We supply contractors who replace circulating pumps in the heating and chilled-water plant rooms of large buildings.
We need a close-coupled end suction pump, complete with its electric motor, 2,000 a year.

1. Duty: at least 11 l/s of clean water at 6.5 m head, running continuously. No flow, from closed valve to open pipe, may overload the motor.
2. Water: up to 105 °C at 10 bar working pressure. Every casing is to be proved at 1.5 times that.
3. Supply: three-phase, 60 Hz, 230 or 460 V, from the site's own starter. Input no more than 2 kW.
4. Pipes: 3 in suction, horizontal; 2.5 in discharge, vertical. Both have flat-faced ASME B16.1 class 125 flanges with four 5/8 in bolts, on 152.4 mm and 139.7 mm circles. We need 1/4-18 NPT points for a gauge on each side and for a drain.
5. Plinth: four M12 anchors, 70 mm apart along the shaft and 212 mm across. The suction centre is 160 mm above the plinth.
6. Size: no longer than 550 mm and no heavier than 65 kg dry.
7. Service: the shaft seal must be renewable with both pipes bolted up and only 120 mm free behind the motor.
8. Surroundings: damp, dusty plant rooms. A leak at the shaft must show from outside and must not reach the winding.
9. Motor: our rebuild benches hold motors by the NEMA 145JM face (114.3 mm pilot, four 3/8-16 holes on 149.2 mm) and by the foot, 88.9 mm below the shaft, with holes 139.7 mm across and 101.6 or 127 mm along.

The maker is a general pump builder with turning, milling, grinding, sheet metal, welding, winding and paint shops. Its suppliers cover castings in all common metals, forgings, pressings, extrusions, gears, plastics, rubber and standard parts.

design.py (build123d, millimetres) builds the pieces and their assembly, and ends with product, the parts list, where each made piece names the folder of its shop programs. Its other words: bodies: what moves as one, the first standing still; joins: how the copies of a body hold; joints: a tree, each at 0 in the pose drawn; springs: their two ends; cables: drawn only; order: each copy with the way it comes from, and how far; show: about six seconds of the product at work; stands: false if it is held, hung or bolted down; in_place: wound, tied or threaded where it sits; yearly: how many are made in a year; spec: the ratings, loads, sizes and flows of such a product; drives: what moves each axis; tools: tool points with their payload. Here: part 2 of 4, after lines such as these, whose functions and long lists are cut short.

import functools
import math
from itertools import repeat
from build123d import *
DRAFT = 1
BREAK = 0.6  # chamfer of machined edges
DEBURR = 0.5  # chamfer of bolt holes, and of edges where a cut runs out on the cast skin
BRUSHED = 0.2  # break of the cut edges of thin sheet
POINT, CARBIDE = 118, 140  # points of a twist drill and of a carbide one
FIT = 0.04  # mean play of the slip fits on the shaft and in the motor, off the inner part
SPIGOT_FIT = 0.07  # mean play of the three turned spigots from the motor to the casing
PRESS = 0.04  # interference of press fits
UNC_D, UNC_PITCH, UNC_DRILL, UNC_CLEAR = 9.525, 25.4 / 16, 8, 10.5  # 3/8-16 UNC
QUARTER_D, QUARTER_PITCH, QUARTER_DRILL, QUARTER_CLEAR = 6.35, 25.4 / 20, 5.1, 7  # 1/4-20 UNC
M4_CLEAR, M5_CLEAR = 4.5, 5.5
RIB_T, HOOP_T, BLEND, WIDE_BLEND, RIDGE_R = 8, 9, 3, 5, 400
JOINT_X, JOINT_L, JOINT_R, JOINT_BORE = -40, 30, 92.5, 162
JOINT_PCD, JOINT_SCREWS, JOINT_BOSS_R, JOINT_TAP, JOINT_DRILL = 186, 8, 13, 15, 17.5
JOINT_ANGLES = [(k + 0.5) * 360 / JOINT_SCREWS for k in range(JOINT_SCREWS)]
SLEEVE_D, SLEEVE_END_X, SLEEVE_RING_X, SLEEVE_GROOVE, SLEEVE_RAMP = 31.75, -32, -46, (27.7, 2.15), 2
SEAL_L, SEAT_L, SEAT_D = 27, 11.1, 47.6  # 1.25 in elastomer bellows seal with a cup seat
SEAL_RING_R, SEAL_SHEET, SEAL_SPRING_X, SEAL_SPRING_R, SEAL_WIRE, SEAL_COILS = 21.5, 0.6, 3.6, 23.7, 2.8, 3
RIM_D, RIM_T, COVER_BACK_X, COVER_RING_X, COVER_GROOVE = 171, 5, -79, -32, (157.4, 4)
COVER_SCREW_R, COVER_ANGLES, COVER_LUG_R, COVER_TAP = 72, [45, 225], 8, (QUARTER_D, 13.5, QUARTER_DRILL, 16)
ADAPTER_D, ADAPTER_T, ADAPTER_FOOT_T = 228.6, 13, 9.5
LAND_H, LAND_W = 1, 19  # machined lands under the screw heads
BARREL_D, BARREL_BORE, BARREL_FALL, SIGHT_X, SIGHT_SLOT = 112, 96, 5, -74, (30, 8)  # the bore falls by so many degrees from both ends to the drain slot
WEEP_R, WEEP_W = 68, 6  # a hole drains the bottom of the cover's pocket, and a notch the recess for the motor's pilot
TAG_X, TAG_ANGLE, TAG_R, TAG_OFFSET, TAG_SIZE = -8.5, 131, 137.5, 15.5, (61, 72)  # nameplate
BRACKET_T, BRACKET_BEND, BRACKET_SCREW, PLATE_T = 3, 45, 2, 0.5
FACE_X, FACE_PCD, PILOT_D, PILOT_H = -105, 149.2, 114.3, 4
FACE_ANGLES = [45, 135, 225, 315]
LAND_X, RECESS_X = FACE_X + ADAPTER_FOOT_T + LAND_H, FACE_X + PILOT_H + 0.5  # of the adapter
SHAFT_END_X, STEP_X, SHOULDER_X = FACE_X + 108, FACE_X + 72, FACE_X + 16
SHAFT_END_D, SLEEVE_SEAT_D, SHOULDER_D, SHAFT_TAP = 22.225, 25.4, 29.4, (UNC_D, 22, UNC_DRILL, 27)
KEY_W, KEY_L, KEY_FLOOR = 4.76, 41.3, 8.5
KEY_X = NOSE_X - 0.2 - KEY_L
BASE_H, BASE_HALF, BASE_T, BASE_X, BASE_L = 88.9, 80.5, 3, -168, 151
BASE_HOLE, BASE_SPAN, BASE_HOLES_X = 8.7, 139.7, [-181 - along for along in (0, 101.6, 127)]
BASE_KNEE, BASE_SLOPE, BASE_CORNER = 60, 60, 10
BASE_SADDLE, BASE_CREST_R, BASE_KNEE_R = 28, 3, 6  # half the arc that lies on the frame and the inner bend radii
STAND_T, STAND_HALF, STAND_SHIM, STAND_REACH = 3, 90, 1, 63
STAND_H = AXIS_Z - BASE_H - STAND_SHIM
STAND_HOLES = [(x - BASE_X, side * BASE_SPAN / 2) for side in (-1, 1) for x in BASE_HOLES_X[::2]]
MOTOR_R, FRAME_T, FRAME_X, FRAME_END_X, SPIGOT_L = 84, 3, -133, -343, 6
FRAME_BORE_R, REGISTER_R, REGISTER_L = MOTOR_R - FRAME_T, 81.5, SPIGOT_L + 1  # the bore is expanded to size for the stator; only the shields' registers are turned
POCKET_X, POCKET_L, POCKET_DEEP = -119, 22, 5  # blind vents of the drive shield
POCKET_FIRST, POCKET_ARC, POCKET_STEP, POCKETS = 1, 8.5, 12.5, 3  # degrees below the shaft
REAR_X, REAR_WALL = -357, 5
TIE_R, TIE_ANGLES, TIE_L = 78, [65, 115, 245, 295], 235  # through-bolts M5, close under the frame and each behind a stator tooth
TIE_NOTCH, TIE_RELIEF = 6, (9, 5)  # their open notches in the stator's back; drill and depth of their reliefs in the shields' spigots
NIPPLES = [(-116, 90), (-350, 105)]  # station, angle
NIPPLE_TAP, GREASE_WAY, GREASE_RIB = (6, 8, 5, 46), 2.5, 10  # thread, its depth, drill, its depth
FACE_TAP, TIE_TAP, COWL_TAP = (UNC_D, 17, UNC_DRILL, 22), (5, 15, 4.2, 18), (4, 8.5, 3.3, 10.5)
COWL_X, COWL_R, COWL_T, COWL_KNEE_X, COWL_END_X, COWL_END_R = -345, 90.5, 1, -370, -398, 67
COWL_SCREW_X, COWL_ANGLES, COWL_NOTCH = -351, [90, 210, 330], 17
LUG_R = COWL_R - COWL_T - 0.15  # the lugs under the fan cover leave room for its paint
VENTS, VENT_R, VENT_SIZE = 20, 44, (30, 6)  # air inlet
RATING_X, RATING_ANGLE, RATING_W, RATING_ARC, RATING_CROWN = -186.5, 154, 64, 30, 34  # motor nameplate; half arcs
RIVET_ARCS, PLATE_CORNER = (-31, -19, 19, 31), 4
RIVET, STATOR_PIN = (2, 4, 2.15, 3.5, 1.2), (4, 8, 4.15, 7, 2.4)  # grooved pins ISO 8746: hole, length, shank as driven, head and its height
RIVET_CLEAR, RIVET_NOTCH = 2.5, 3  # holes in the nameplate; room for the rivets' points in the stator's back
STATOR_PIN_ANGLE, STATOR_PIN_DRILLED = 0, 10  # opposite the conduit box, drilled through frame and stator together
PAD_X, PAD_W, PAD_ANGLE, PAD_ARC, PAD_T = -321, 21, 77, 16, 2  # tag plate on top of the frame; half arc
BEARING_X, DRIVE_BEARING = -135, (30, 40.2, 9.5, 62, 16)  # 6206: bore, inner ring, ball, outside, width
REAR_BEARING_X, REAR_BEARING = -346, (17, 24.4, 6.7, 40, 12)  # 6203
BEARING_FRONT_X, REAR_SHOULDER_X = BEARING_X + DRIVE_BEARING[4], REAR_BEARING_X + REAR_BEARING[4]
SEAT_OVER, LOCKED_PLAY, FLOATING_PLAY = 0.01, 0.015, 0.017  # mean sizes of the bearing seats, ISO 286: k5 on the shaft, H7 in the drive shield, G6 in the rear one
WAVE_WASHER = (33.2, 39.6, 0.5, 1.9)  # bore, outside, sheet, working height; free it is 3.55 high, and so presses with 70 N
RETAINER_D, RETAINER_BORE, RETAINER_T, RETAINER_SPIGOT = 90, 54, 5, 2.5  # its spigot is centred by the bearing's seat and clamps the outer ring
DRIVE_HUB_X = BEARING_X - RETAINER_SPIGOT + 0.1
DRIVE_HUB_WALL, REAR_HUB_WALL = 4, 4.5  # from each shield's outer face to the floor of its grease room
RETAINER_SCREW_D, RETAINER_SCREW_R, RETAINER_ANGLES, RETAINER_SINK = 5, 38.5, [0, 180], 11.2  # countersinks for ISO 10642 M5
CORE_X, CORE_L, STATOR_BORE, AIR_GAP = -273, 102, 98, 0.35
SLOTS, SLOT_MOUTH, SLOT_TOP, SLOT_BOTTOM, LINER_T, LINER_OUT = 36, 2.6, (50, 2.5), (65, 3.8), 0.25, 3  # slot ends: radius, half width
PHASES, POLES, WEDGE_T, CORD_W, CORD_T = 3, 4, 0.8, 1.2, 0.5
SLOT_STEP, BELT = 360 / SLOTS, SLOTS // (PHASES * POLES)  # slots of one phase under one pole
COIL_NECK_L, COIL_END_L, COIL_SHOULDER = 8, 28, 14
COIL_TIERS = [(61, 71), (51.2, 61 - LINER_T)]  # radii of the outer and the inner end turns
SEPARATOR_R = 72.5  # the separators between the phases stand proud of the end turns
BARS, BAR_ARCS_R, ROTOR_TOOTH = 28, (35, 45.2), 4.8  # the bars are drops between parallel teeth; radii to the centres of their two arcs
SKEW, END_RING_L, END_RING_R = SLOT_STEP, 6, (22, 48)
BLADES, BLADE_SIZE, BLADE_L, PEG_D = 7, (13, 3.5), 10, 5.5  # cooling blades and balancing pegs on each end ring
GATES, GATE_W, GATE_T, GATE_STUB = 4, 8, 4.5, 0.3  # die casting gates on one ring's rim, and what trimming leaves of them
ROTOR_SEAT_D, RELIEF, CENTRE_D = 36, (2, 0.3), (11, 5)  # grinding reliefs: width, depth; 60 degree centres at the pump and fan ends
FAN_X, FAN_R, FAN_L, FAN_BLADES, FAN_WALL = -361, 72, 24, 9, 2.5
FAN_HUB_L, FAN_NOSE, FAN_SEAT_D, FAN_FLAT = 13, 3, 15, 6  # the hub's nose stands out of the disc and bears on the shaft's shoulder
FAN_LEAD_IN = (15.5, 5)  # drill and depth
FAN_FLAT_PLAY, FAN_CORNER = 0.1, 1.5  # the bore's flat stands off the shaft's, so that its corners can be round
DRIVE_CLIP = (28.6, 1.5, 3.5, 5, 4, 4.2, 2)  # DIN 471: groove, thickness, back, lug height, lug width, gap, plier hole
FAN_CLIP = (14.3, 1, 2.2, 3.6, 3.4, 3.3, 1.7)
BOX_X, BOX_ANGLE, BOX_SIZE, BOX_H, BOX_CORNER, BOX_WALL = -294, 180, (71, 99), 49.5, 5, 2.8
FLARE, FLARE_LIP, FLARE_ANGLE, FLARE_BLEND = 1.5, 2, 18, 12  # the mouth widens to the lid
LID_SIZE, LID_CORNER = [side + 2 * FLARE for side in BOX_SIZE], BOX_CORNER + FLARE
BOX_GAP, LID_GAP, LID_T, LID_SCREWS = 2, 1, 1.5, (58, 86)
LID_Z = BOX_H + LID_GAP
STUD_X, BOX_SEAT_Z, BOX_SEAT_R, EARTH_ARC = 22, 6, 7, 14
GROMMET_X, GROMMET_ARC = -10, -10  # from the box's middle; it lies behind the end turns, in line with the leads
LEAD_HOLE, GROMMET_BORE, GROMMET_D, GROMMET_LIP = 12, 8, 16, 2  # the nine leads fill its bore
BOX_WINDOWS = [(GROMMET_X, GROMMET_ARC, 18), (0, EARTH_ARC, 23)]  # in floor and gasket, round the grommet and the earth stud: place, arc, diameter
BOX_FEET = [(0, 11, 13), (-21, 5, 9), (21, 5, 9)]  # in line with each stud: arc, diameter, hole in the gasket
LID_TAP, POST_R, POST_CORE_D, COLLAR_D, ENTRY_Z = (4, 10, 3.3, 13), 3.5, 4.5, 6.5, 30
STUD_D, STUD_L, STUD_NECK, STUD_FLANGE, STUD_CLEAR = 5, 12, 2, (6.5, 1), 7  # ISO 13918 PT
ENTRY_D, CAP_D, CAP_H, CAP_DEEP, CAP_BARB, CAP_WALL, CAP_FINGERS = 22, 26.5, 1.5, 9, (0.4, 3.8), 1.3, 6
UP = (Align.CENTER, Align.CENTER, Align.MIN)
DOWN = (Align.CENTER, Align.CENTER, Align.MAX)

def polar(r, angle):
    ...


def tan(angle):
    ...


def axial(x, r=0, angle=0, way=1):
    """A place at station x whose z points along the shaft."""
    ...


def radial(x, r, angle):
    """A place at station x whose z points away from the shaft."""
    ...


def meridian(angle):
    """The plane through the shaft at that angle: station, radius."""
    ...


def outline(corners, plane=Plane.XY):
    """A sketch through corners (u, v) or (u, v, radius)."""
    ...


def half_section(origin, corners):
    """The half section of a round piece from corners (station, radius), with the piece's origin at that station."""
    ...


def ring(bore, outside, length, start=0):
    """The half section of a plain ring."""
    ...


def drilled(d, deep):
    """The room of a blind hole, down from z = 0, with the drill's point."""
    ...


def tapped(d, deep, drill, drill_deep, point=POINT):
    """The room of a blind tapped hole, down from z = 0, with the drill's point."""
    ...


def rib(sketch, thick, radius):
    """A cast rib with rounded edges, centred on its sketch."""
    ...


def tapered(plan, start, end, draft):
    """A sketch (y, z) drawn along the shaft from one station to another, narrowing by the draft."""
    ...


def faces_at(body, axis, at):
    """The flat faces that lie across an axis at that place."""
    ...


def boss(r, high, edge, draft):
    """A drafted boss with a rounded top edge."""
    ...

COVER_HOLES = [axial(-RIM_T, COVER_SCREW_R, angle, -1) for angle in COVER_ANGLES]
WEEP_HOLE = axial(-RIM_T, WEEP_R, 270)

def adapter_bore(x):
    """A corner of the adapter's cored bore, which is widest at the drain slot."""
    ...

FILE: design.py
def adapter_lands(high):
    """The lands under the motor screws and the cover screws, so high above the cast faces."""
    with BuildPart() as lands:
        with BuildSketch(Plane.YZ.offset(RECESS_X - JOINT_X)):
            with PolarLocations(FACE_PCD / 2 + LAND_W / 2, len(FACE_ANGLES), FACE_ANGLES[0]):
                SlotCenterToCenter(LAND_W, LAND_W)
            Circle(MOTOR_R, mode=Mode.INTERSECT)
        extrude(amount=LAND_X - LAND_H + high - RECESS_X)
        with BuildSketch(Plane.YZ.offset(2 * LAND_H - ADAPTER_T)):
            with PolarLocations(COVER_SCREW_R + COVER_LUG_R, len(COVER_ANGLES), COVER_ANGLES[0]):
                SlotCenterToCenter(2 * COVER_LUG_R, 2 * COVER_LUG_R)
        extrude(amount=-LAND_H - high)
    return lands.part


# One chamfer breaks the back edge of the motor flange and the ends of its lands
ADAPTER_BEVEL = [(LAND_X - LAND_H - DEBURR + along, MOTOR_R - along) for along in (-DEBURR, LAND_H + 2 * DEBURR)]


def make_adapter():
    back, foot, rim, pilot = JOINT_X - ADAPTER_T, FACE_X + ADAPTER_FOOT_T, ADAPTER_D / 2, (PILOT_D - FIT + SPIGOT_FIT) / 2
    with BuildPart() as adapter:
        revolve(half_section(JOINT_X, [
            (JOINT_X, RIM_D / 2 + BREAK), (JOINT_X, rim - BREAK), (JOINT_X - BREAK, rim), (back + BREAK, rim), (back, rim - BREAK), (back, RIM_D / 2),
            (back + LAND_H, RIM_D / 2 - LAND_H), (back + LAND_H, BARREL_D / 2, 6), (foot, BARREL_D / 2, 6), (foot, MOTOR_R), (FACE_X + BREAK / 2, MOTOR_R), (FACE_X, MOTOR_R - BREAK / 2),
            (FACE_X, pilot + BREAK), (FACE_X + BREAK, pilot), (RECESS_X, pilot), adapter_bore(RECESS_X), adapter_bore(SIGHT_X), adapter_bore(JOINT_X - RIM_T),
            (JOINT_X - RIM_T, RIM_D / 2), (JOINT_X - BREAK, RIM_D / 2)]), Axis.X)
        corners = [(back + 5, BARREL_D / 2 - 5), (back + 5, 80), (foot - 4, 69), (foot - 4, BARREL_D / 2 - 5)]
        add([rib(outline([(x - JOINT_X, r, 3) for x, r in corners], meridian(angle)), RIB_T, 2.5) for angle in (0, 180)])
        fillet(adapter.edges(Select.NEW), BLEND)
        with BuildSketch(Plane.XY):  # sight slot above, drain slot below
            with Locations((SIGHT_X - JOINT_X, 0)):
                SlotOverall(*SIGHT_SLOT)
        extrude(amount=BARREL_D / 2 + 1, both=True, mode=Mode.SUBTRACT)
        add(adapter_lands(LAND_H))
        revolve(half_section(JOINT_X, [*ADAPTER_BEVEL, (LAND_X + DEBURR, MOTOR_R + DEBURR)]), Axis.X, mode=Mode.SUBTRACT)
        with Locations([axial(0, JOINT_PCD / 2, angle) for angle in JOINT_ANGLES]):
            Cylinder(UNC_CLEAR / 2, ADAPTER_T, align=DOWN, mode=Mode.SUBTRACT)
        with Locations([axial(LAND_X - JOINT_X, FACE_PCD / 2, angle) for angle in FACE_ANGLES]):
            Cylinder(UNC_CLEAR / 2, LAND_X - FACE_X, align=DOWN, mode=Mode.SUBTRACT)
        with Locations(COVER_HOLES):
            Cylinder(QUARTER_CLEAR / 2, ADAPTER_T - RIM_T, align=UP, mode=Mode.SUBTRACT)
        with Locations(WEEP_HOLE):
            Cylinder(UNC_CLEAR / 2, ADAPTER_T, align=DOWN, mode=Mode.SUBTRACT)
        with Locations((RECESS_X - JOINT_X, 0, 0)):
            Box(RECESS_X - FACE_X, WEEP_W, ADAPTER_D / 2, align=(Align.MAX, Align.CENTER, Align.MAX), mode=Mode.SUBTRACT)
    return adapter.part


BRACKET_HALF, BRACKET_TOE, BRACKET_HEEL = TAG_SIZE[1] / 2 - 7, TAG_SIZE[0] / 2 - 1, -TAG_SIZE[0] / 2
BRACKET_TABLE = [(x, side * (TAG_SIZE[1] / 2 - 1), PLATE_CORNER - 1) for side in (-1, 1) for x in (BRACKET_HEEL + 4, BRACKET_TOE)[::-side]]
BRACKET_LEG = JOINT_X - ADAPTER_T - BRACKET_T - TAG_X
BRACKET_KNEE = (BRACKET_LEG - BRACKET_HEEL) * tan(BRACKET_BEND)
BRACKET_HOLE = [reach - start for reach, start in zip(polar(JOINT_PCD / 2, 90 + JOINT_ANGLES[BRACKET_SCREW] - TAG_ANGLE), (TAG_OFFSET, TAG_R))]
BRACKET_TONGUE = [(BRACKET_HALF, BRACKET_KNEE - 9), *[(BRACKET_HOLE[0] + side * 10, BRACKET_HOLE[1] - 11, 5) for side in (1, -1)], (-BRACKET_HALF, BRACKET_KNEE - 9)]


def make_nameplate_bracket():
    """Its leg lies under one casing screw, leans over the adapter's rim, and carries a table at z = 0."""
    leg, knee, heel, toe = BRACKET_LEG, BRACKET_KNEE, BRACKET_HEEL, BRACKET_TOE
    mitre = BRACKET_T * tan(BRACKET_BEND / 2)
    with BuildPart() as bracket:
        extrude(outline([(toe, 0), (heel, 0, 2 * BRACKET_T), (leg, knee, 2 * BRACKET_T), (leg, -TAG_R), (leg + BRACKET_T, -TAG_R), (leg + BRACKET_T, knee - mitre, BRACKET_T),
                         (heel + mitre, -BRACKET_T, BRACKET_T), (toe, -BRACKET_T)], Plane.XZ), amount=BRACKET_HALF, both=True)
        with BuildSketch(Plane.YZ):
            add(outline([(-BRACKET_HALF, 1), (BRACKET_HALF, 1), *BRACKET_TONGUE]))
            with Locations(tuple(BRACKET_HOLE)):
                Circle(UNC_CLEAR / 2, mode=Mode.SUBTRACT)
        extrude(amount=TAG_SIZE[0], both=True, mode=Mode.INTERSECT)
        extrude(outline(BRACKET_TABLE), amount=BRACKET_T, dir=(0, 0, -1))
    return bracket.part


def make_pump_nameplate():
    with BuildPart() as plate:
        with BuildSketch():
            RectangleRounded(*TAG_SIZE, PLATE_CORNER)
        extrude(amount=PLATE_T)
    return plate.part


# ---------------------------------------------------------------- mechanical seal; x = 0 is the rubbing face

def make_seal_seat():
    with BuildPart() as seat:
        revolve(ring(SLEEVE_D + 1.6, 2 * SEAL_RING_R, SEAT_L - 2, 2 - SEAT_L), Axis.X)
    return seat.part


def make_seal_cup():
    with BuildPart() as cup:
        revolve(outline([(-1.5, SEAL_RING_R), (-1.5, SEAT_D / 2 + 0.35), (-SEAT_L, SEAT_D / 2 + 0.35, 1), (-SEAT_L, 18), (2 - SEAT_L, 18), (2 - SEAT_L, SEAL_RING_R)]), Axis.X)
    return cup.part


def make_seal_ring():
    with BuildPart() as carbon:
        revolve(outline([(0, 17), (0, 20), (1.5, SEAL_RING_R), (7, SEAL_RING_R), (7, 17)]), Axis.X)
    return carbon.part


def make_seal_bellows():
    grip = SLEEVE_D / 2 - 0.35
    with BuildPart() as bellows:
        revolve(outline([(7, 17), (7, SEAL_RING_R), (9, SEAL_RING_R), (9, 18.4), (10, 18.4), (12.5, 21.2), (14.5, 21.2), (14.5, 18.3), (21, 18.3), (21, grip), (13, grip),
                         (13, 19.4), (10.8, 17)]), Axis.X)
    return bellows.part


def make_seal_shell():
    out, seat, lip = SEAL_RING_R + SEAL_SHEET, SEAL_SPRING_R + SEAL_WIRE / 2 + 0.2, SEAL_SPRING_X - SEAL_SHEET
    with BuildPart() as shell:
        revolve(outline([(lip, SEAL_RING_R), (lip, seat), (SEAL_SPRING_X, seat), (SEAL_SPRING_X, out), (14.5 + SEAL_SHEET, out), (14.5 + SEAL_SHEET, 19.5), (19, 19.5), (19, 18.9),
                         (14.5, 18.9), (14.5, SEAL_RING_R)]), Axis.X)
    return shell.part


def make_seal_band():
    with BuildPart() as band:
        revolve(ring(36.6, 36.6 + 2 * SEAL_SHEET, 6.5, 14.5), Axis.X)
    return band.part


def make_seal_spring():
    """As fitted between the shell and the impeller's hub, with closed and ground ends; free it is 65 long, and presses the faces with 70 N."""
    start, end, closed = SEAL_SPRING_X - SEAL_WIRE / 4, SEAL_L + SEAL_WIRE / 4, SEAL_WIRE + 0.1
    pitch, turns = (end - start - 2 * closed) / SEAL_COILS, SEAL_COILS + 2
    with BuildPart() as spring:
        coil = Edge.make_spline([(start + closed * turn + (pitch - closed) * min(max(turn - 1, 0), SEAL_COILS), *polar(SEAL_SPRING_R, 360 * turn))
                                 for turn in (k / 16 for k in range(16 * turns + 1))])
        with BuildSketch(Plane(coil @ 0, z_dir=coil % 0)):
            Circle(SEAL_WIRE / 2)
        sweep(path=coil)
        split(bisect_by=Plane.YZ.offset(SEAL_SPRING_X))
        split(bisect_by=Plane.YZ.offset(SEAL_L), keep=Keep.BOTTOM)
    return spring.part


# ---------------------------------------------------------------- motor housing

RIVET_ANGLES = [RATING_ANGLE + arc for arc in RIVET_ARCS]
BASE_HOLES = [Location((x - BASE_X, side * BASE_SPAN / 2, -BASE_H), (180, 0, 0)) for side in (-1, 1) for x in BASE_HOLES_X]
LEAD_ANGLE = BOX_ANGLE + GROMMET_ARC
LEAD_MOUTH = radial(BOX_X + GROMMET_X - FRAME_X, MOTOR_R, LEAD_ANGLE)
PIN_MOUTH = radial(CORE_X + CORE_L / 2 - FRAME_X, MOTOR_R, STATOR_PIN_ANGLE)
RIVET_HOLES = [radial(RATING_X - FRAME_X, MOTOR_R, angle) for angle in RIVET_ANGLES]


def make_motor_frame():
    """Rolled and butt welded along the underside; expanded round and to size on a mandrel once foot, tag plate and studs are welded on."""
    front, rear = ([(x, MOTOR_R), (x, REGISTER_R + BREAK), (x + way * BREAK, REGISTER_R), (x + way * REGISTER_L, REGISTER_R), (x + way * (REGISTER_L + 2), FRAME_BORE_R)]
                   for x, way in ((FRAME_X, -1), (FRAME_END_X, 1)))
    with BuildPart() as frame:
        revolve(half_section(FRAME_X, front + rear[::-1]), Axis.X)
        for places, d in (([LEAD_MOUTH], LEAD_HOLE), (RIVET_HOLES, RIVET[0]), ([PIN_MOUTH], STATOR_PIN[0])):
            with Locations(places):
                Cylinder(d / 2, 4 * FRAME_T, mode=Mode.SUBTRACT)
    return frame.part


def base_side(under):
    """Corners of the foot's upper face (under = 0) or its lower one (under = BASE_T): saddle, crest, knee and edge."""
    r, level, knee = MOTOR_R + under, BASE_T - under - BASE_H, BASE_KNEE - under * tan(BASE_SLOPE / 2)
    keel = -r / math.cos(math.radians(BASE_SADDLE))
    crest = (level - keel + knee * tan(BASE_SLOPE)) / (tan(BASE_SADDLE) + tan(BASE_SLOPE))
    return [(0, keel, r), (crest, keel + crest * tan(BASE_SADDLE), BASE_CREST_R + BASE_T - under), (knee, level, BASE_KNEE_R + under), (BASE_HALF, level)]


def make_motor_foot():
    with BuildPart() as foot:
        upper, lower = ([*[(-y, *rest) for y, *rest in side[:0:-1]], *side] for side in (base_side(0), base_side(BASE_T)))
        extrude(outline(upper + lower[::-1], Plane.YZ), amount=BASE_L, dir=(-1, 0, 0))
        with BuildSketch():
            RectangleRounded(BASE_L, 2 * BASE_HALF, BASE_CORNER, align=(Align.MAX, Align.CENTER))
        extrude(amount=-2 * BASE_H, mode=Mode.INTERSECT)
        with Locations(BASE_HOLES):
            Cylinder(BASE_HOLE / 2, BASE_T, align=DOWN, mode=Mode.SUBTRACT)
    return foot.part


def make_motor_stand():
    """Stands on its two long edges, at z = 0, on which it slides back with the motor."""
    half, inner, under = STAND_HALF, STAND_HALF - STAND_T, STAND_H - STAND_T
    with BuildPart() as stand:
        extrude(outline([(half, 0), (half, STAND_H, 2 * STAND_T), (-half, STAND_H, 2 * STAND_T), (-half, 0), (-inner, 0), (-inner, under, STAND_T), (inner, under, STAND_T), (inner, 0)],
                        Plane.YZ.offset(STAND_REACH)), amount=STAND_REACH + BASE_L, dir=(-1, 0, 0))
        extrude(outline([(-BASE_L, 0, 6), (STAND_REACH, 0, 6), (STAND_REACH, 14, 6), (0, 56, 10), (0, 2 * STAND_H), (-BASE_L, 2 * STAND_H)], Plane.XZ),
                amount=2 * half, both=True, mode=Mode.INTERSECT)
        with Locations([(x, y, STAND_H) for x, y in STAND_HOLES]):
            Cylinder(BASE_HOLE / 2, STAND_T, align=DOWN, mode=Mode.SUBTRACT)
    return stand.part


FACE_HOLES = [axial(0, FACE_PCD / 2, angle) for angle in FACE_ANGLES]
DRIVE_RELIEFS, REAR_RELIEFS = ([axial(x + way * SPIGOT_L, TIE_R, angle, way) for angle in TIE_ANGLES] for x, way in ((FRAME_X - FACE_X, -1), (FRAME_END_X - REAR_X, 1)))
TIE_HOLES = [relief * Location((0, 0, -TIE_RELIEF[1])) for relief in DRIVE_RELIEFS]
RETAINER_SINKS, RETAINER_HOLES = ([axial(x, RETAINER_SCREW_R, angle) for angle in RETAINER_ANGLES] for x in (PILOT_H, -RETAINER_SPIGOT))
BOLT_HOLES = [axial(0, TIE_R, angle, -1) for angle in TIE_ANGLES]
COWL_HOLES = [radial(COWL_SCREW_X - REAR_X, LUG_R, angle) for angle in COWL_ANGLES]
# Mouths and depth of each shield's grease ways, in from the nipple and out to the relief plug opposite
DRIVE_GREASE, REAR_GREASE = (([radial(x - origin, MOTOR_R, angle + turn) for turn in (0, 180)], MOTOR_R - bearing[3] / 2 + 5)
                             for (x, angle), origin, bearing in zip(NIPPLES, (FACE_X, REAR_X), (DRIVE_BEARING, REAR_BEARING)))


def grease_ways(mouths, deep):
    with BuildPart() as ways, Locations(mouths):
        add(tapped(*NIPPLE_TAP))
        Cylinder(GREASE_WAY / 2, deep, align=DOWN)
    return ways.part


def shield_room(mouth, floor, hub, rim, bosses, rib_angle):
    """The cast hollow of a shield between hub and rim, less its bosses (circle, angles, radius) and the ribs of its grease ways"""
    with BuildPart() as room:
        with BuildSketch(mode=Mode.PRIVATE) as plan:
            with Locations(Rotation(0, 0, rib_angle)):
                Circle(rim)
                Circle(hub, mode=Mode.SUBTRACT)
                Rectangle(4 * rim, GREASE_RIB, mode=Mode.SUBTRACT)
            for r, angles, size in bosses:
                with Locations([Location(polar(r, angle), angle + 180 * (r < (hub + rim) / 2)) for angle in angles]):
                    Circle(size, mode=Mode.SUBTRACT)
            offset(amount=-BLEND - 2)  # rounds the hollow's corners
            offset(amount=BLEND + 2)
        add(tapered(plan.sketch, mouth, floor, 2 * DRAFT))
        fillet(room.edges().group_by(Axis.X, reverse=floor > mouth)[0], BLEND)
    return room.part


def drive_shield_room():
    bosses = [(FACE_PCD / 2, FACE_ANGLES, 10), (TIE_R, TIE_ANGLES, 8), (RETAINER_SCREW_R - 1, RETAINER_ANGLES, 7.5)]
    return shield_room(FRAME_X - 2 * SPIGOT_L - FACE_X, -7, DRIVE_BEARING[3] / 2 + 7, FRAME_BORE_R - 8, bosses, NIPPLES[0][1])


def rear_shield_room():
    bosses = [(TIE_R, TIE_ANGLES, 8)]
    return shield_room(REAR_SHOULDER_X + SPIGOT_L - REAR_X, REAR_WALL, REAR_BEARING[3] / 2 + 6, FRAME_BORE_R - 4.5, bosses, NIPPLES[1][1])


def shield_pockets(side):
    """The room of the drive shield's blind vents on that side of y."""
    with BuildPart() as pockets:
        for k in range(POCKETS):
            first = POCKET_FIRST + k * POCKET_STEP
            (y0, z0), (y1, z1) = polar(MOTOR_R, -first), polar(MOTOR_R, -first - POCKET_ARC)
            with BuildSketch(Plane((POCKET_X - FACE_X, side * ((y0 + y1) / 2 - POCKET_DEEP), (z0 + z1) / 2), x_dir=(1, 0, 0), z_dir=(0, side, 0))):
                RectangleRounded(POCKET_L, z0 - z1, 2.5)
            extrude(amount=3 * POCKET_DEEP)
        fillet(pockets.faces().filter_by(lambda face: side * face.normal_at().Y < -0.9).edges(), 2)
    return pockets.part


def make_drive_shield():
    lip, pilot, spigot = FRAME_X - SPIGOT_L, (PILOT_D - FIT) / 2, REGISTER_R - FIT / 2
    bore, seat, nest = SHOULDER_D / 2 + 0.3, (DRIVE_BEARING[3] + LOCKED_PLAY) / 2, RETAINER_D / 2 + 3
    with BuildPart() as shield:
        revolve(half_section(FACE_X, [
            (FACE_X + PILOT_H, bore), (FACE_X + PILOT_H, pilot - BREAK), (FACE_X + PILOT_H - BREAK, pilot), (FACE_X, pilot), (FACE_X, MOTOR_R - BREAK / 2),
            (FACE_X - BREAK / 2, MOTOR_R), (FRAME_X, MOTOR_R), (FRAME_X, spigot), (lip + 1, spigot), (lip, spigot - BREAK), (lip, nest + 4), (DRIVE_HUB_X, nest),
            (DRIVE_HUB_X, seat + 0.3), (DRIVE_HUB_X + BREAK, seat), (BEARING_FRONT_X, seat), (BEARING_FRONT_X, seat - 3),
            (FACE_X - DRIVE_HUB_WALL, seat - 3), (FACE_X - DRIVE_HUB_WALL, bore)]), Axis.X)
        add([drive_shield_room(), shield_pockets(1), shield_pockets(-1), grease_ways(*DRIVE_GREASE)], mode=Mode.SUBTRACT)
        with Locations(FACE_HOLES):
            add(tapped(*FACE_TAP), mode=Mode.SUBTRACT)
        with Locations(TIE_HOLES):
            add(tapped(*TIE_TAP), mode=Mode.SUBTRACT)
        with Locations(DRIVE_RELIEFS):
            add(drilled(*TIE_RELIEF), mode=Mode.SUBTRACT)
        with Locations(RETAINER_SINKS):
            CounterSinkHole(M5_CLEAR / 2, RETAINER_SINK / 2, FACE_X + PILOT_H - DRIVE_HUB_X, 90)
    return shield.part


def rear_shield_rim(stock=0):
    """The cast rim with its three lugs for the fan cover; stock lies on both faces and on the lugs' tops."""
    with BuildPart() as rim:
        with BuildSketch(mode=Mode.PRIVATE) as plan:
            with Locations(Rotation(0, 0, COWL_ANGLES[0])):
                Circle(MOTOR_R + stock * tan(DRAFT))
            with PolarLocations(MOTOR_R, len(COWL_ANGLES), COWL_ANGLES[0]):
                Rectangle(2 * (COWL_R - MOTOR_R + stock), 14)
            fillet(plan.vertices().sort_by_distance((0, 0, 0))[:2 * len(COWL_ANGLES)], BLEND)
        add(tapered(plan.sketch, -stock, FRAME_END_X - REAR_X + stock, DRAFT))
    return rim.part

def make_rear_shield():
    lip, spigot = FRAME_END_X + SPIGOT_L, REGISTER_R - FIT / 2
    bore, seat, floor, hub = REAR_BEARING[0] / 2 + 0.25, (REAR_BEARING[3] + FLOATING_PLAY) / 2, REAR_BEARING_X - WAVE_WASHER[3], REAR_SHOULDER_X + 1
    with BuildPart() as shield:
        add(rear_shield_rim())
        revolve(ring(2 * LUG_R, 4 * LUG_R, lip - REAR_X), Axis.X, mode=Mode.SUBTRACT)
        revolve(half_section(REAR_X, [(FRAME_END_X, 0), (FRAME_END_X, spigot), (lip - 1, spigot), (lip, spigot - BREAK), (lip, seat + 16), (hub, seat + 12), (hub, 0)]), Axis.X)
        add([rear_shield_room(), grease_ways(*REAR_GREASE)], mode=Mode.SUBTRACT)
        # Bearing seat, grease room and shaft hole
        revolve(half_section(REAR_X, [(hub, 0), (hub, seat + 0.5), (hub - 1, seat), (floor, seat), (floor, seat - 4), (REAR_X + REAR_HUB_WALL, seat - 4),
                                      (REAR_X + REAR_HUB_WALL, bore), (REAR_X, bore), (REAR_X, 0)]), Axis.X, mode=Mode.SUBTRACT)
        with Locations(BOLT_HOLES):
            Cylinder(M5_CLEAR / 2, lip - REAR_X, align=DOWN, mode=Mode.SUBTRACT)
        with Locations(REAR_RELIEFS):
            add(drilled(*TIE_RELIEF), mode=Mode.SUBTRACT)
        with Locations(COWL_HOLES):
            add(tapped(*COWL_TAP), mode=Mode.SUBTRACT)
    return shield.part


def cowl_side(inset):
    """Corners of the fan cover's outside (inset = 0) or inside (inset = COWL_T), from its rim at x = 0 to the middle of its end."""
    slope = math.degrees(math.atan2(COWL_R - COWL_END_R, COWL_KNEE_X - COWL_END_X))
    end = COWL_END_X - COWL_X + inset
    return [(0, COWL_R - inset), (COWL_KNEE_X - COWL_X + inset * tan(slope / 2), COWL_R - inset, 16 - inset), (end, COWL_END_R - inset * tan(45 - slope / 2), 10 - inset), (end, 0)]


# Screw holes, and notches for the grease nipple and the relief plug
COWL_PIERCED = [*[(radial(COWL_SCREW_X - COWL_X, COWL_R, angle), M4_CLEAR) for angle in COWL_ANGLES],
                *[(radial(NIPPLES[1][0] - COWL_X, COWL_R, NIPPLES[1][1] + turn), COWL_NOTCH) for turn in (0, 180)]]


def make_fan_cover():
    with BuildPart() as cowl:
        revolve(outline(cowl_side(0) + cowl_side(COWL_T)[::-1]), Axis.X)
        with BuildSketch(Plane.YZ.offset(COWL_END_X - COWL_X)):
            with PolarLocations(VENT_R, VENTS):
                SlotOverall(*VENT_SIZE)
        extrude(amount=COWL_T, mode=Mode.SUBTRACT)
        for place, d in COWL_PIERCED:
            with Locations(place):
                Cylinder(d / 2, 6 * COWL_T, mode=Mode.SUBTRACT)
        slots = [wire for inset in (0, COWL_T) for wire in faces_at(cowl, Axis.X, COWL_END_X - COWL_X + inset)[0].inner_wires()]
        skirt = cowl.faces().filter_by(GeomType.CYLINDER).sort_by(SortBy.AREA)[-2:].edges()
        rim = skirt.filter_by(GeomType.LINE, reverse=True).filter_by(lambda edge: edge.center().X > -COWL_NOTCH)
        chamfer(rim + [edge for slot in slots for edge in slot.edges()], BRUSHED)
    return cowl.part


def make_motor_nameplate():
    """Bent to the frame, whose axis lies under z = 0."""
    side, crown = polar(MOTOR_R, RATING_ARC)[1], polar(MOTOR_R, RATING_CROWN)[1]
    with BuildPart() as form:
        with BuildSketch(Plane.XY.offset(PLATE_T)) as blank:
            with BuildLine():
                for way in (-1, 1):
                    ThreePointArc((-RATING_W / 2, way * side), (0, way * crown), (RATING_W / 2, way * side))
                    Line((way * RATING_W / 2, -side), (way * RATING_W / 2, side))
            make_face()
            fillet(blank.vertices(), PLATE_CORNER)
        extrude(amount=MOTOR_R / 2, both=True)
        add(frame_skin(MOTOR_R), mode=Mode.INTERSECT)
    with BuildPart() as plate:
        thicken(form.faces().sort_by(Axis.Z)[-1], PLATE_T)
        fillet(plate.faces().sort_by(SortBy.AREA)[-1].edges(), BRUSHED)
        with Locations((0, 0, -MOTOR_R)), Locations([radial(0, MOTOR_R, 90 + arc) for arc in RIVET_ARCS]):
            Cylinder(RIVET_CLEAR / 2, 4, mode=Mode.SUBTRACT)
    return plate.part


def saddle_plate(wide, half_arc, thick, corner):
    """A plate bent to the frame, whose axis lies under z = 0."""
    with BuildPart() as plate:
        with BuildSketch(Plane.YZ), Locations((0, -MOTOR_R)):
            Circle(MOTOR_R + thick)
            Circle(MOTOR_R, mode=Mode.SUBTRACT)
            Polygon((0, 0), polar(2 * MOTOR_R, 90 - half_arc), polar(2 * MOTOR_R, 90 + half_arc), align=None, mode=Mode.INTERSECT)
        extrude(amount=wide / 2, both=True)
        fillet(plate.edges().sort_by(SortBy.LENGTH)[:4], corner)
    return plate.part


def make_tag_plate():
    return saddle_plate(PAD_W, PAD_ARC, PAD_T, PLATE_CORNER)


# ---------------------------------------------------------------- stator, rotor and fan

CORE_MIDDLE = Plane.YZ.offset(CORE_L / 2)
GROUP_START, GROUP_ARC = -SLOT_STEP / 2, 360 / PHASES  # of a group's end turns, from its first slot
CORE_PIN_MOUTH = Pos(FRAME_X - CORE_X, 0, 0) * PIN_MOUTH
LACING_ANGLES = [(k + 0.5) * SLOT_STEP for k in range(SLOTS) if k % (2 * BELT) in (1, 3)]


def slot_outline(inset):
    """A stator slot on the u axis, less an inset all round."""
    (top, narrow), (bottom, wide) = SLOT_TOP, SLOT_BOTTOM
    return outline([(top + inset, inset - narrow, 0.8 - inset), (bottom - inset, inset - wide, 2.5 - inset), (bottom - inset, wide - inset, 2.5 - inset), (top + inset, narrow - inset, 0.8 - inset)])


def stator_stack(stock):
    with BuildPart() as core:
        with BuildSketch(Plane.YZ):
            Circle(FRAME_BORE_R + PRESS + stock)
            Circle(STATOR_BORE / 2, mode=Mode.SUBTRACT)
            slot = slot_outline(0)
            with PolarLocations(0, SLOTS):
                add(slot, mode=Mode.SUBTRACT)
            with PolarLocations(STATOR_BORE / 2, SLOTS):
                Rectangle(4, SLOT_MOUTH, mode=Mode.SUBTRACT)
            with Locations([Location(polar(FRAME_BORE_R, angle), angle) for angle in TIE_ANGLES]):
                SlotCenterToCenter(2 * (FRAME_BORE_R - TIE_R), TIE_NOTCH, mode=Mode.SUBTRACT)
            with Locations([polar(FRAME_BORE_R, angle) for angle in RIVET_ANGLES]):
                Circle(RIVET_NOTCH / 2, mode=Mode.SUBTRACT)
        extrude(amount=CORE_L)
    return core.part


def make_stator_core():
    with BuildPart() as core:
        add(stator_stack(0))
        with Locations(CORE_PIN_MOUTH):
            add(drilled(STATOR_PIN[0], STATOR_PIN_DRILLED), mode=Mode.SUBTRACT)
    return core.part


def slot_room(start, length):
    """What the liner leaves of a slot, from that radius outward."""
    with BuildSketch() as room:
        add(slot_outline(LINER_T))
        with Locations((start, 0)):
            Rectangle(length, 4 * SLOT_BOTTOM[1], align=(Align.MIN, Align.CENTER), mode=Mode.INTERSECT)
    return room.sketch


def make_slot_liner():
    """Open toward the slot's mouth, through which the wire goes in."""
    with BuildPart() as liner:
        with BuildSketch(Plane.YZ.offset(-LINER_OUT)):
            add(slot_outline(0))
            add(slot_outline(LINER_T), mode=Mode.SUBTRACT)
            with Locations((SLOT_TOP[0], 0)):
                Rectangle(2 * WEDGE_T, SLOT_MOUTH, mode=Mode.SUBTRACT)
        extrude(amount=CORE_L + 2 * LINER_OUT)
    return liner.part


def make_slot_wedge():
    with BuildPart() as wedge:
        extrude(Plane.YZ.offset(-LINER_OUT) * slot_room(SLOT_TOP[0], LINER_T + WEDGE_T), amount=CORE_L + 2 * LINER_OUT)
    return wedge.part


def end_turns(inner, outer):
    """The arch that joins a group's coil sides over one pole pitch, in front of the core; each end lies on a separator."""
    with BuildPart() as arch:
        corners = [(CORE_L + COIL_NECK_L, inner), (CORE_L + COIL_END_L, inner), (CORE_L + COIL_END_L, outer), (CORE_L + COIL_NECK_L, outer)]
        revolve(outline(corners, meridian(GROUP_START)), Axis.X, GROUP_ARC)
        for end, side in ((GROUP_START, 1), (GROUP_START + GROUP_ARC, -1)):
            split(bisect_by=meridian(end).offset(side * LINER_T / 2), keep=Keep.TOP if side > 0 else Keep.BOTTOM)
        fillet(arch.edges().filter_by(GeomType.LINE).group_by(Axis.X)[-1], COIL_SHOULDER)
        fillet(arch.edges().filter_by(GeomType.CIRCLE).group_by(Axis.X)[-1], 4)
    return arch.part


def coil_side(inner, outer):
    """One slot's conductors, which bend to their tier beyond the liner and spread up to the lacing."""
    side = slot_room(SLOT_TOP[0] + LINER_T + WEDGE_T, SLOT_BOTTOM[0])
    (top, narrow), (bottom, wide) = SLOT_TOP, SLOT_BOTTOM
    spread = [(r, r * tan(SLOT_STEP / 2) - CORD_W / 2) for r in (inner + 0.35, outer - 0.15)]
    with BuildPart() as neck:
        for x, (low, root), (high, back) in ((LINER_OUT, (top + 1.1, narrow - LINER_T), (bottom - 0.3, wide - LINER_T)), (COIL_NECK_L, *spread)):
            with BuildSketch(Plane.YZ.offset(CORE_L + x)):
                add(outline([(low, -root, 1), (high, -back, 1), (high, back, 1), (low, root, 1)]))
        loft()
    with BuildPart() as coil:
        extrude(Plane.YZ.offset(-LINER_OUT) * side, amount=CORE_L + 2 * LINER_OUT)
        add([neck.part, neck.part.mirror(CORE_MIDDLE)])
    return coil.part


def coil_group(inner, outer):
    """Each phase has an outer and an inner group, which lie opposite. Its three concentric coils are drawn as the room they fill"""
    arch, side = end_turns(inner, outer), coil_side(inner, outer)
    with BuildPart() as group:
        add([arch, arch.mirror(CORE_MIDDLE)])
        add([side.rotate(Axis.X, pole + k * SLOT_STEP) for pole in (0, 360 / POLES) for k in range(BELT)])
    return group.part


def make_outer_winding():
    return coil_group(*COIL_TIERS[0])


def make_inner_winding():
    return coil_group(*COIL_TIERS[1])


def paper_faces(tier):
    """The phase paper's inner and outer face (place from the core, radius) where that tier's coils leave their slots: it passes under the outer ones and over the inner ones."""
    between = COIL_TIERS[1][1]
    if tier:
        inner, lean = [(0, SLOT_BOTTOM[0] + 0.05), (LINER_OUT, SLOT_BOTTOM[0] + 0.05), (COIL_NECK_L - 0.1, between)], 0.1
    else:
        inner, lean = [(0, SLOT_TOP[0] - LINER_T), (LINER_OUT + 0.3, SLOT_TOP[0] - LINER_T), (COIL_NECK_L, between)], -0.15
    return [*inner, (COIL_END_L, between)], [*[(x and x + lean, r + LINER_T) for x, r in inner], (COIL_END_L, between + LINER_T)]


def make_phase_paper():
    """Keeps the two tiers of end turns apart; it is tucked down between them to the core, so that it laps the slot liners. The lacing pierces it."""
    faces, tie = [paper_faces(tier) for tier in (0, 1)], make_lacing_tie()
    with BuildPart() as paper:
        for k in range(2 * PHASES):
            pleat, (inner, outer) = meridian((k - 0.5) * GROUP_ARC / 2), faces[k % 2]
            revolve(outline(inner + outer[::-1], pleat), Axis.X, GROUP_ARC / 2)
            extrude(outline(faces[0][0][:3] + faces[1][1][2::-1], pleat), amount=LINER_T / 2, both=True)
        add([tie.rotate(Axis.X, angle - GROUP_START) for angle in LACING_ANGLES], mode=Mode.SUBTRACT)
    return paper.part


# Outlines of the separators, which stand on the phase paper between neighbouring phases of a tier
OUTER_SEPARATOR = [*paper_faces(0)[1], (COIL_END_L, SEPARATOR_R, 4), (0, SEPARATOR_R)]
INNER_SEPARATOR = [*paper_faces(1)[0], (COIL_END_L, SLOT_TOP[0] - LINER_T, 4), (0, SLOT_TOP[0] - LINER_T)]


def separator(corners):
    with BuildPart() as leaf:
        extrude(outline(corners), amount=LINER_T / 2, both=True)
    return leaf.part


def make_outer_separator():
    return separator(OUTER_SEPARATOR)


def make_inner_separator():
    return separator(INNER_SEPARATOR)


def make_lacing_tie(over=0):
    """One stitch round both tiers of end turns, and round leads of that thickness on their back."""
    inner, outer, back = COIL_TIERS[1][0], COIL_TIERS[0][1], COIL_END_L + over
    turns = outline([(COIL_NECK_L, inner), (back, inner, 4), (back, outer, 4), (COIL_NECK_L, outer)])
    with BuildPart() as tie:
        with BuildSketch():
            offset(turns, CORD_T)
            add(turns, mode=Mode.SUBTRACT)
        extrude(amount=CORD_W / 2, both=True)
    return tie.part


def bar_outline():
    """A rotor slot on the u axis."""
    flank = 180 / BARS
    (low, narrow), (high, wide) = ((r, polar(r, flank)[1] - ROTOR_TOOTH / 2) for r in BAR_ARCS_R)
    with BuildSketch() as slot:
        with BuildLine():
            crown = CenterArc((high, 0), wide, -90 - flank, 180 + 2 * flank)
            root = CenterArc((low, 0), narrow, 90 + flank, 180 - 2 * flank)
            Line(crown @ 1, root @ 0)
            Line(root @ 1, crown @ 0)
        make_face()
    return slot.sketch


@functools.cache
def rotor_bars():
    slot = bar_outline()
    with BuildPart() as bar:
        for share in (0, 0.5, 1):
            with BuildSketch(Plane.YZ.offset(share * CORE_L)):
                add(slot, rotation=share * SKEW)
        loft(ruled=True)
    return [bar.part.rotate(Axis.X, 360 * k / BARS) for k in range(BARS)]


def rotor_stack(stock):
    with BuildPart() as core:
        revolve(ring(ROTOR_SEAT_D - 2 * stock, STATOR_BORE - 2 * AIR_GAP + 2 * stock, CORE_L), Axis.X)
        add(rotor_bars(), mode=Mode.SUBTRACT)
    return core.part


def make_rotor_core():
    return rotor_stack(0)


def end_ring(face, way):
    """A shorting ring on that face of the core, with its cooling blades and balancing pegs."""
    inner, outer = END_RING_R
    end = face + way * END_RING_L
    with BuildPart() as shorting:
        revolve(outline([(face, inner), (end, inner + END_RING_L * tan(4 * DRAFT), 1), (end, outer - END_RING_L * tan(2 * DRAFT), 1), (face, outer)]), Axis.X)
        with BuildSketch(mode=Mode.PRIVATE) as plan:
            with PolarLocations((inner + outer) / 2, BLADES):
                RectangleRounded(*BLADE_SIZE, 1.5)
            with PolarLocations((inner + outer) / 2, BLADES, 180 / BLADES):
                Circle(PEG_D / 2)
        add(tapered(plan.sketch, end, end + way * BLADE_L, 3 * DRAFT))
        fillet(shorting.edges().filter_by_position(Axis.X, end - 0.01, end + 0.01).filter_by(lambda edge: edge.length < inner), 0.8)
    return shorting.part


def cage_gates(length):
    """The gates on the core's front face, from the end ring's rim so far outward."""
    rim, top = END_RING_R[1], GATE_W / 2 - GATE_T * tan(10 * DRAFT)
    with BuildPart() as gate:
        extrude(outline([(CORE_L, -GATE_W / 2), (CORE_L + GATE_T, -top), (CORE_L + GATE_T, top), (CORE_L, GATE_W / 2)], Plane.XY.offset(rim - 1)), amount=length + 1)
    return [gate.part.rotate(Axis.X, 360 * k / GATES) for k in range(GATES)]


def make_rotor_cage():
    with BuildPart() as cage:
        add([end_ring(0, -1), end_ring(CORE_L, 1)])
        add(cage_gates(GATE_STUB))
        add(rotor_bars())
    return cage.part


TAIL_X, COLLAR_X = FAN_X - FAN_HUB_L - 4, CORE_X + CORE_L
# Ground seats of impeller, sleeve, drive bearing, rotor and rear bearing: radius, shoulder, free end
SHAFT_SEATS = [((SHAFT_END_D - FIT) / 2, STEP_X, SHAFT_END_X), ((SLEEVE_SEAT_D - FIT) / 2, SHOULDER_X, STEP_X), ((DRIVE_BEARING[0] + SEAT_OVER) / 2, BEARING_X, BEARING_FRONT_X + 6),
               ((ROTOR_SEAT_D + 1.5 * PRESS) / 2, COLLAR_X, CORE_X - 3), ((REAR_BEARING[0] + SEAT_OVER) / 2, REAR_SHOULDER_X, REAR_BEARING_X - 1.5)]
# Reliefs at those shoulders, and the circlips' grooves: diameter, one flank, width
SHAFT_GROOVES = [*[(round(2 * (r - RELIEF[1]), 1), shoulder, math.copysign(RELIEF[0], end - shoulder)) for r, shoulder, end in SHAFT_SEATS],
                 (DRIVE_CLIP[0], BEARING_FRONT_X, DRIVE_CLIP[1] + 0.1), (FAN_CLIP[0], FAN_X - FAN_HUB_L, -FAN_CLIP[1] - 0.1)]


def shaft_halves():
    """Corners from the pump end and from the fan end to the rotor's collar."""
    end, sleeve, seat, core, rear = (r for r, *_ in SHAFT_SEATS)
    body, collar, neck, fan = ROTOR_SEAT_D / 2, ROTOR_SEAT_D / 2 + 1.5, REAR_BEARING[0] / 2 - 0.1, FAN_SEAT_D / 2
    pump_half = [(SHAFT_END_X, end - 0.8), (SHAFT_END_X - 0.8, end), (STEP_X, end), (STEP_X, sleeve - BREAK), (STEP_X - 1.5, sleeve), (SHOULDER_X, sleeve),
                 (SHOULDER_X, SHOULDER_D / 2), (BEARING_FRONT_X + 6, SHOULDER_D / 2), (BEARING_FRONT_X + 5, seat), (BEARING_X, seat), (BEARING_X, body),
                 (COLLAR_X + 8, body), (COLLAR_X + 5, collar)]
    fan_half = [(TAIL_X, fan - 0.8), (TAIL_X + 0.8, fan), (FAN_X, fan), (FAN_X, neck), (REAR_BEARING_X - 1.5, neck), (REAR_BEARING_X - 0.5, rear), (REAR_SHOULDER_X, rear),
                (REAR_SHOULDER_X, 11.5), (CORE_X - 35, 11.5), (CORE_X - 20, body - 0.5), (CORE_X - 3, body - 0.5), (CORE_X, core), (COLLAR_X, core), (COLLAR_X, collar)]
    return pump_half, fan_half


def make_shaft():
    pump_half, fan_half = shaft_halves()
    with BuildPart() as shaft:
        centres = [[(x - way * d / 2 / tan(30), 0), (x, d / 2)] for x, way, d in zip((SHAFT_END_X, TAIL_X), (1, -1), CENTRE_D)]
        revolve(half_section(FACE_X, centres[0] + pump_half + (centres[1] + fan_half)[::-1]), Axis.X)
        for d, flank, wide in SHAFT_GROOVES:
            revolve(ring(d, 2 * d, wide, flank - FACE_X), Axis.X, mode=Mode.SUBTRACT)
        with BuildSketch(Plane.XY.offset(KEY_FLOOR)):
            with Locations((SHAFT_END_X - FACE_X, 0)):
                SlotCenterToCenter(2 * (SHAFT_END_X - KEY_X), KEY_W)
        extrude(amount=10, mode=Mode.SUBTRACT)
        with Locations((FAN_X - FACE_X, 0, FAN_FLAT)):
            Box(FAN_X - TAIL_X, FAN_SEAT_D, 5, align=(Align.MAX, Align.CENTER, Align.MIN), mode=Mode.SUBTRACT)
        with Locations(axial(SHAFT_END_X - FACE_X)):
            add(tapped(*SHAFT_TAP, CARBIDE), mode=Mode.SUBTRACT)
    return shaft.part


def make_bearing_retainer():
    bore, spigot, back = RETAINER_BORE / 2, (DRIVE_BEARING[3] - FIT) / 2, -RETAINER_SPIGOT - RETAINER_T
    with BuildPart() as retainer:
        revolve(outline([(0, bore), (0, spigot - BREAK / 2), (-BREAK / 2, spigot), (-RETAINER_SPIGOT, spigot), (-RETAINER_SPIGOT, RETAINER_D / 2), (back, RETAINER_D / 2), (back, bore)]), Axis.X)
        with Locations(RETAINER_HOLES):
            Hole(RETAINER_SCREW_D / 2)
    return retainer.part


def fan_moulding():
    """Radial blades on a disc, for either way of turning"""
    hub, back, front, tip = FAN_SEAT_D / 2 + FAN_WALL, -FAN_NOSE, -FAN_NOSE - FAN_WALL, -FAN_NOSE - FAN_L
    with BuildPart() as fan:
        with BuildSketch(mode=Mode.PRIVATE) as blades:
            with PolarLocations((FAN_R + hub) / 2, FAN_BLADES, 90):
                Rectangle(FAN_R - hub + 3, FAN_WALL - 0.3)
        add(tapered(blades.sketch, back, tip, DRAFT))
        revolve(outline([(back, 0), (back, FAN_R), (tip + 11, FAN_R - 0.5, 10), (tip, FAN_R - 10, 10), (tip, 42, 15), (2 - FAN_HUB_L, 24, 15), (2 - FAN_HUB_L, 0)]),
                Axis.X, mode=Mode.INTERSECT)
        revolve(outline([(0, 0), (0, hub), (back, hub + 0.1, 1.2), (back, FAN_R + 1), (front, FAN_R + 1), (front, hub + 0.3, 1.2), (-FAN_HUB_L, hub), (-FAN_HUB_L, 0)]), Axis.X)
        fillet(fan.edges(Select.NEW).filter_by_position(Axis.X, tip, back - 1), 0.7)
        with BuildSketch(Plane.YZ) as bore:
            Circle((FAN_SEAT_D - PRESS) / 2)
            with Locations((0, FAN_FLAT + FAN_FLAT_PLAY)):
                Rectangle(FAN_SEAT_D, FAN_SEAT_D, align=(Align.CENTER, Align.MIN), mode=Mode.SUBTRACT)
            fillet(bore.vertices().group_by(Axis.Y)[-1], FAN_CORNER)
        extrude(amount=-FAN_HUB_L, mode=Mode.SUBTRACT)
    return fan.part


def make_fan():
    """A light press seats it; the flat drives it, and the circlip keeps it."""
    with BuildPart() as fan:
        add(fan_moulding())
        with Locations(axial(0)):
            add(drilled(*FAN_LEAD_IN), mode=Mode.SUBTRACT)
    return fan.part


# ---------------------------------------------------------------- conduit box

def frame_skin(r):
    """A cylinder about the motor's axis, seen from the box."""
    return Solid.make_cylinder(r, 2 * BOX_SIZE[0], Plane((-BOX_SIZE[0], 0, -MOTOR_R), x_dir=(0, 0, -1), z_dir=(1, 0, 0)))


ENTRY = Location((0, (BOX_H - ENTRY_Z) * tan(DRAFT) - BOX_SIZE[1] / 2, ENTRY_Z), (90 + DRAFT, 0, 0))  # half-inch conduit entry, underneath
LID_HOLES = [Location((0, 0, LID_Z)) * place for place in GridLocations(*LID_SCREWS, 2, 2)]
BOX_STUDS = [Location((side * STUD_X, 0, 0)) for side in (-1, 1)]
GASKET_HOLES = [*BOX_WINDOWS, *[(side * STUD_X, arc, d) for side in (-1, 1) for arc, _, d in BOX_FEET]]


def box_feet():
    """They stand on the frame through the gasket"""
    with BuildPart() as feet:
        for arc, d, _ in BOX_FEET:
            y, z = polar(MOTOR_R + BOX_GAP, 90 - arc)
            with Locations((0, y, z - MOTOR_R)), Locations(BOX_STUDS):
                Cone(d / 2 - 2 * BOX_GAP * tan(3), d / 2 + 2 * BOX_GAP * tan(3), 4 * BOX_GAP)
        add(frame_skin(MOTOR_R), mode=Mode.SUBTRACT)
    return feet.part


def box_outside():
    with BuildPart() as box:
        with BuildSketch(Plane.XY.offset(BOX_H)):
            RectangleRounded(*BOX_SIZE, BOX_CORNER)
        extrude(amount=-BOX_H - MOTOR_R / 4, taper=DRAFT)
        with BuildSketch(Plane.XY.offset(BOX_H)):
            RectangleRounded(*LID_SIZE, LID_CORNER)
        lip = extrude(amount=-FLARE_LIP, taper=DRAFT, mode=Mode.PRIVATE)
        extrude(lip.faces().sort_by(Axis.Z)[0], amount=2 * FLARE / tan(FLARE_ANGLE), taper=FLARE_ANGLE)
        fillet(box.edges(Select.NEW).group_by(Axis.Z)[0], FLARE_BLEND)
        add(lip)
        add(frame_skin(MOTOR_R + BOX_GAP), mode=Mode.SUBTRACT)
        add(box_feet())
        fillet(box.edges(Select.NEW), 0.6)
        with Locations((0, 0, -LID_GAP)), Locations(LID_HOLES):
            Cone(COLLAR_D / 2 + LID_GAP * tan(5), COLLAR_D / 2, LID_GAP, align=UP)
        with Locations((0, 0, -LID_TAP[1])), Locations(LID_HOLES):  # the corner posts are cored from behind up to their threads
            Cone(POST_CORE_D / 2 + MOTOR_R * tan(1.5 * DRAFT), POST_CORE_D / 2, MOTOR_R, align=DOWN, mode=Mode.SUBTRACT)
    return box.part


def box_room():
    """The box's hollow with its cored holes, less corner posts and bosses"""
    with BuildPart() as room:
        with BuildSketch(Plane.XY.offset(BOX_H)) as mouth:
            Rectangle(BOX_SIZE[0] - 2 * BOX_WALL, BOX_SIZE[1] - 2 * BOX_WALL)
            with GridLocations(LID_SCREWS[0] + 2 * POST_R, LID_SCREWS[1] + 2 * POST_R, 2, 2):
                RectangleRounded(4 * POST_R, 4 * POST_R, POST_R, mode=Mode.SUBTRACT)
            fillet([corner for axis in (Axis.X, Axis.Y) for end in (0, -1) for corner in mouth.vertices().group_by(axis)[end]], 3.5)
        extrude(amount=-BOX_H - MOTOR_R / 6, taper=1.5 * DRAFT)
        add(frame_skin(MOTOR_R + BOX_GAP + BOX_WALL), mode=Mode.SUBTRACT)
        fillet(room.edges(Select.NEW), 1)
        with Locations(BOX_STUDS):
            add(boss(BOX_SEAT_R, BOX_SEAT_Z, 0.3, 3), mode=Mode.SUBTRACT)
        fillet(room.edges(Select.NEW), 0.8)
        for x, arc, d in BOX_WINDOWS:
            with Locations((x, -polar(MOTOR_R + BOX_GAP, arc)[1], -MOTOR_R / 8)):
                Cone(d / 2, d / 2 + MOTOR_R / 4 * tan(3), MOTOR_R / 4, align=UP)
        with Locations((0, 0, -1)), Locations(BOX_STUDS):
            Cone(STUD_CLEAR / 2, STUD_CLEAR / 2 + STUD_L * tan(3), STUD_L, align=UP)
        add(frame_skin(MOTOR_R + BOX_GAP) - box_feet(), mode=Mode.SUBTRACT)
    return room.part


def make_conduit_box():
    with BuildPart() as box:
        add(box_outside())
        add(box_room(), mode=Mode.SUBTRACT)
        with Locations(LID_HOLES):
            add(tapped(*LID_TAP, CARBIDE), mode=Mode.SUBTRACT)
        with Locations(ENTRY):
            Cylinder(ENTRY_D / 2, 4 * BOX_WALL, mode=Mode.SUBTRACT)
    return box.part
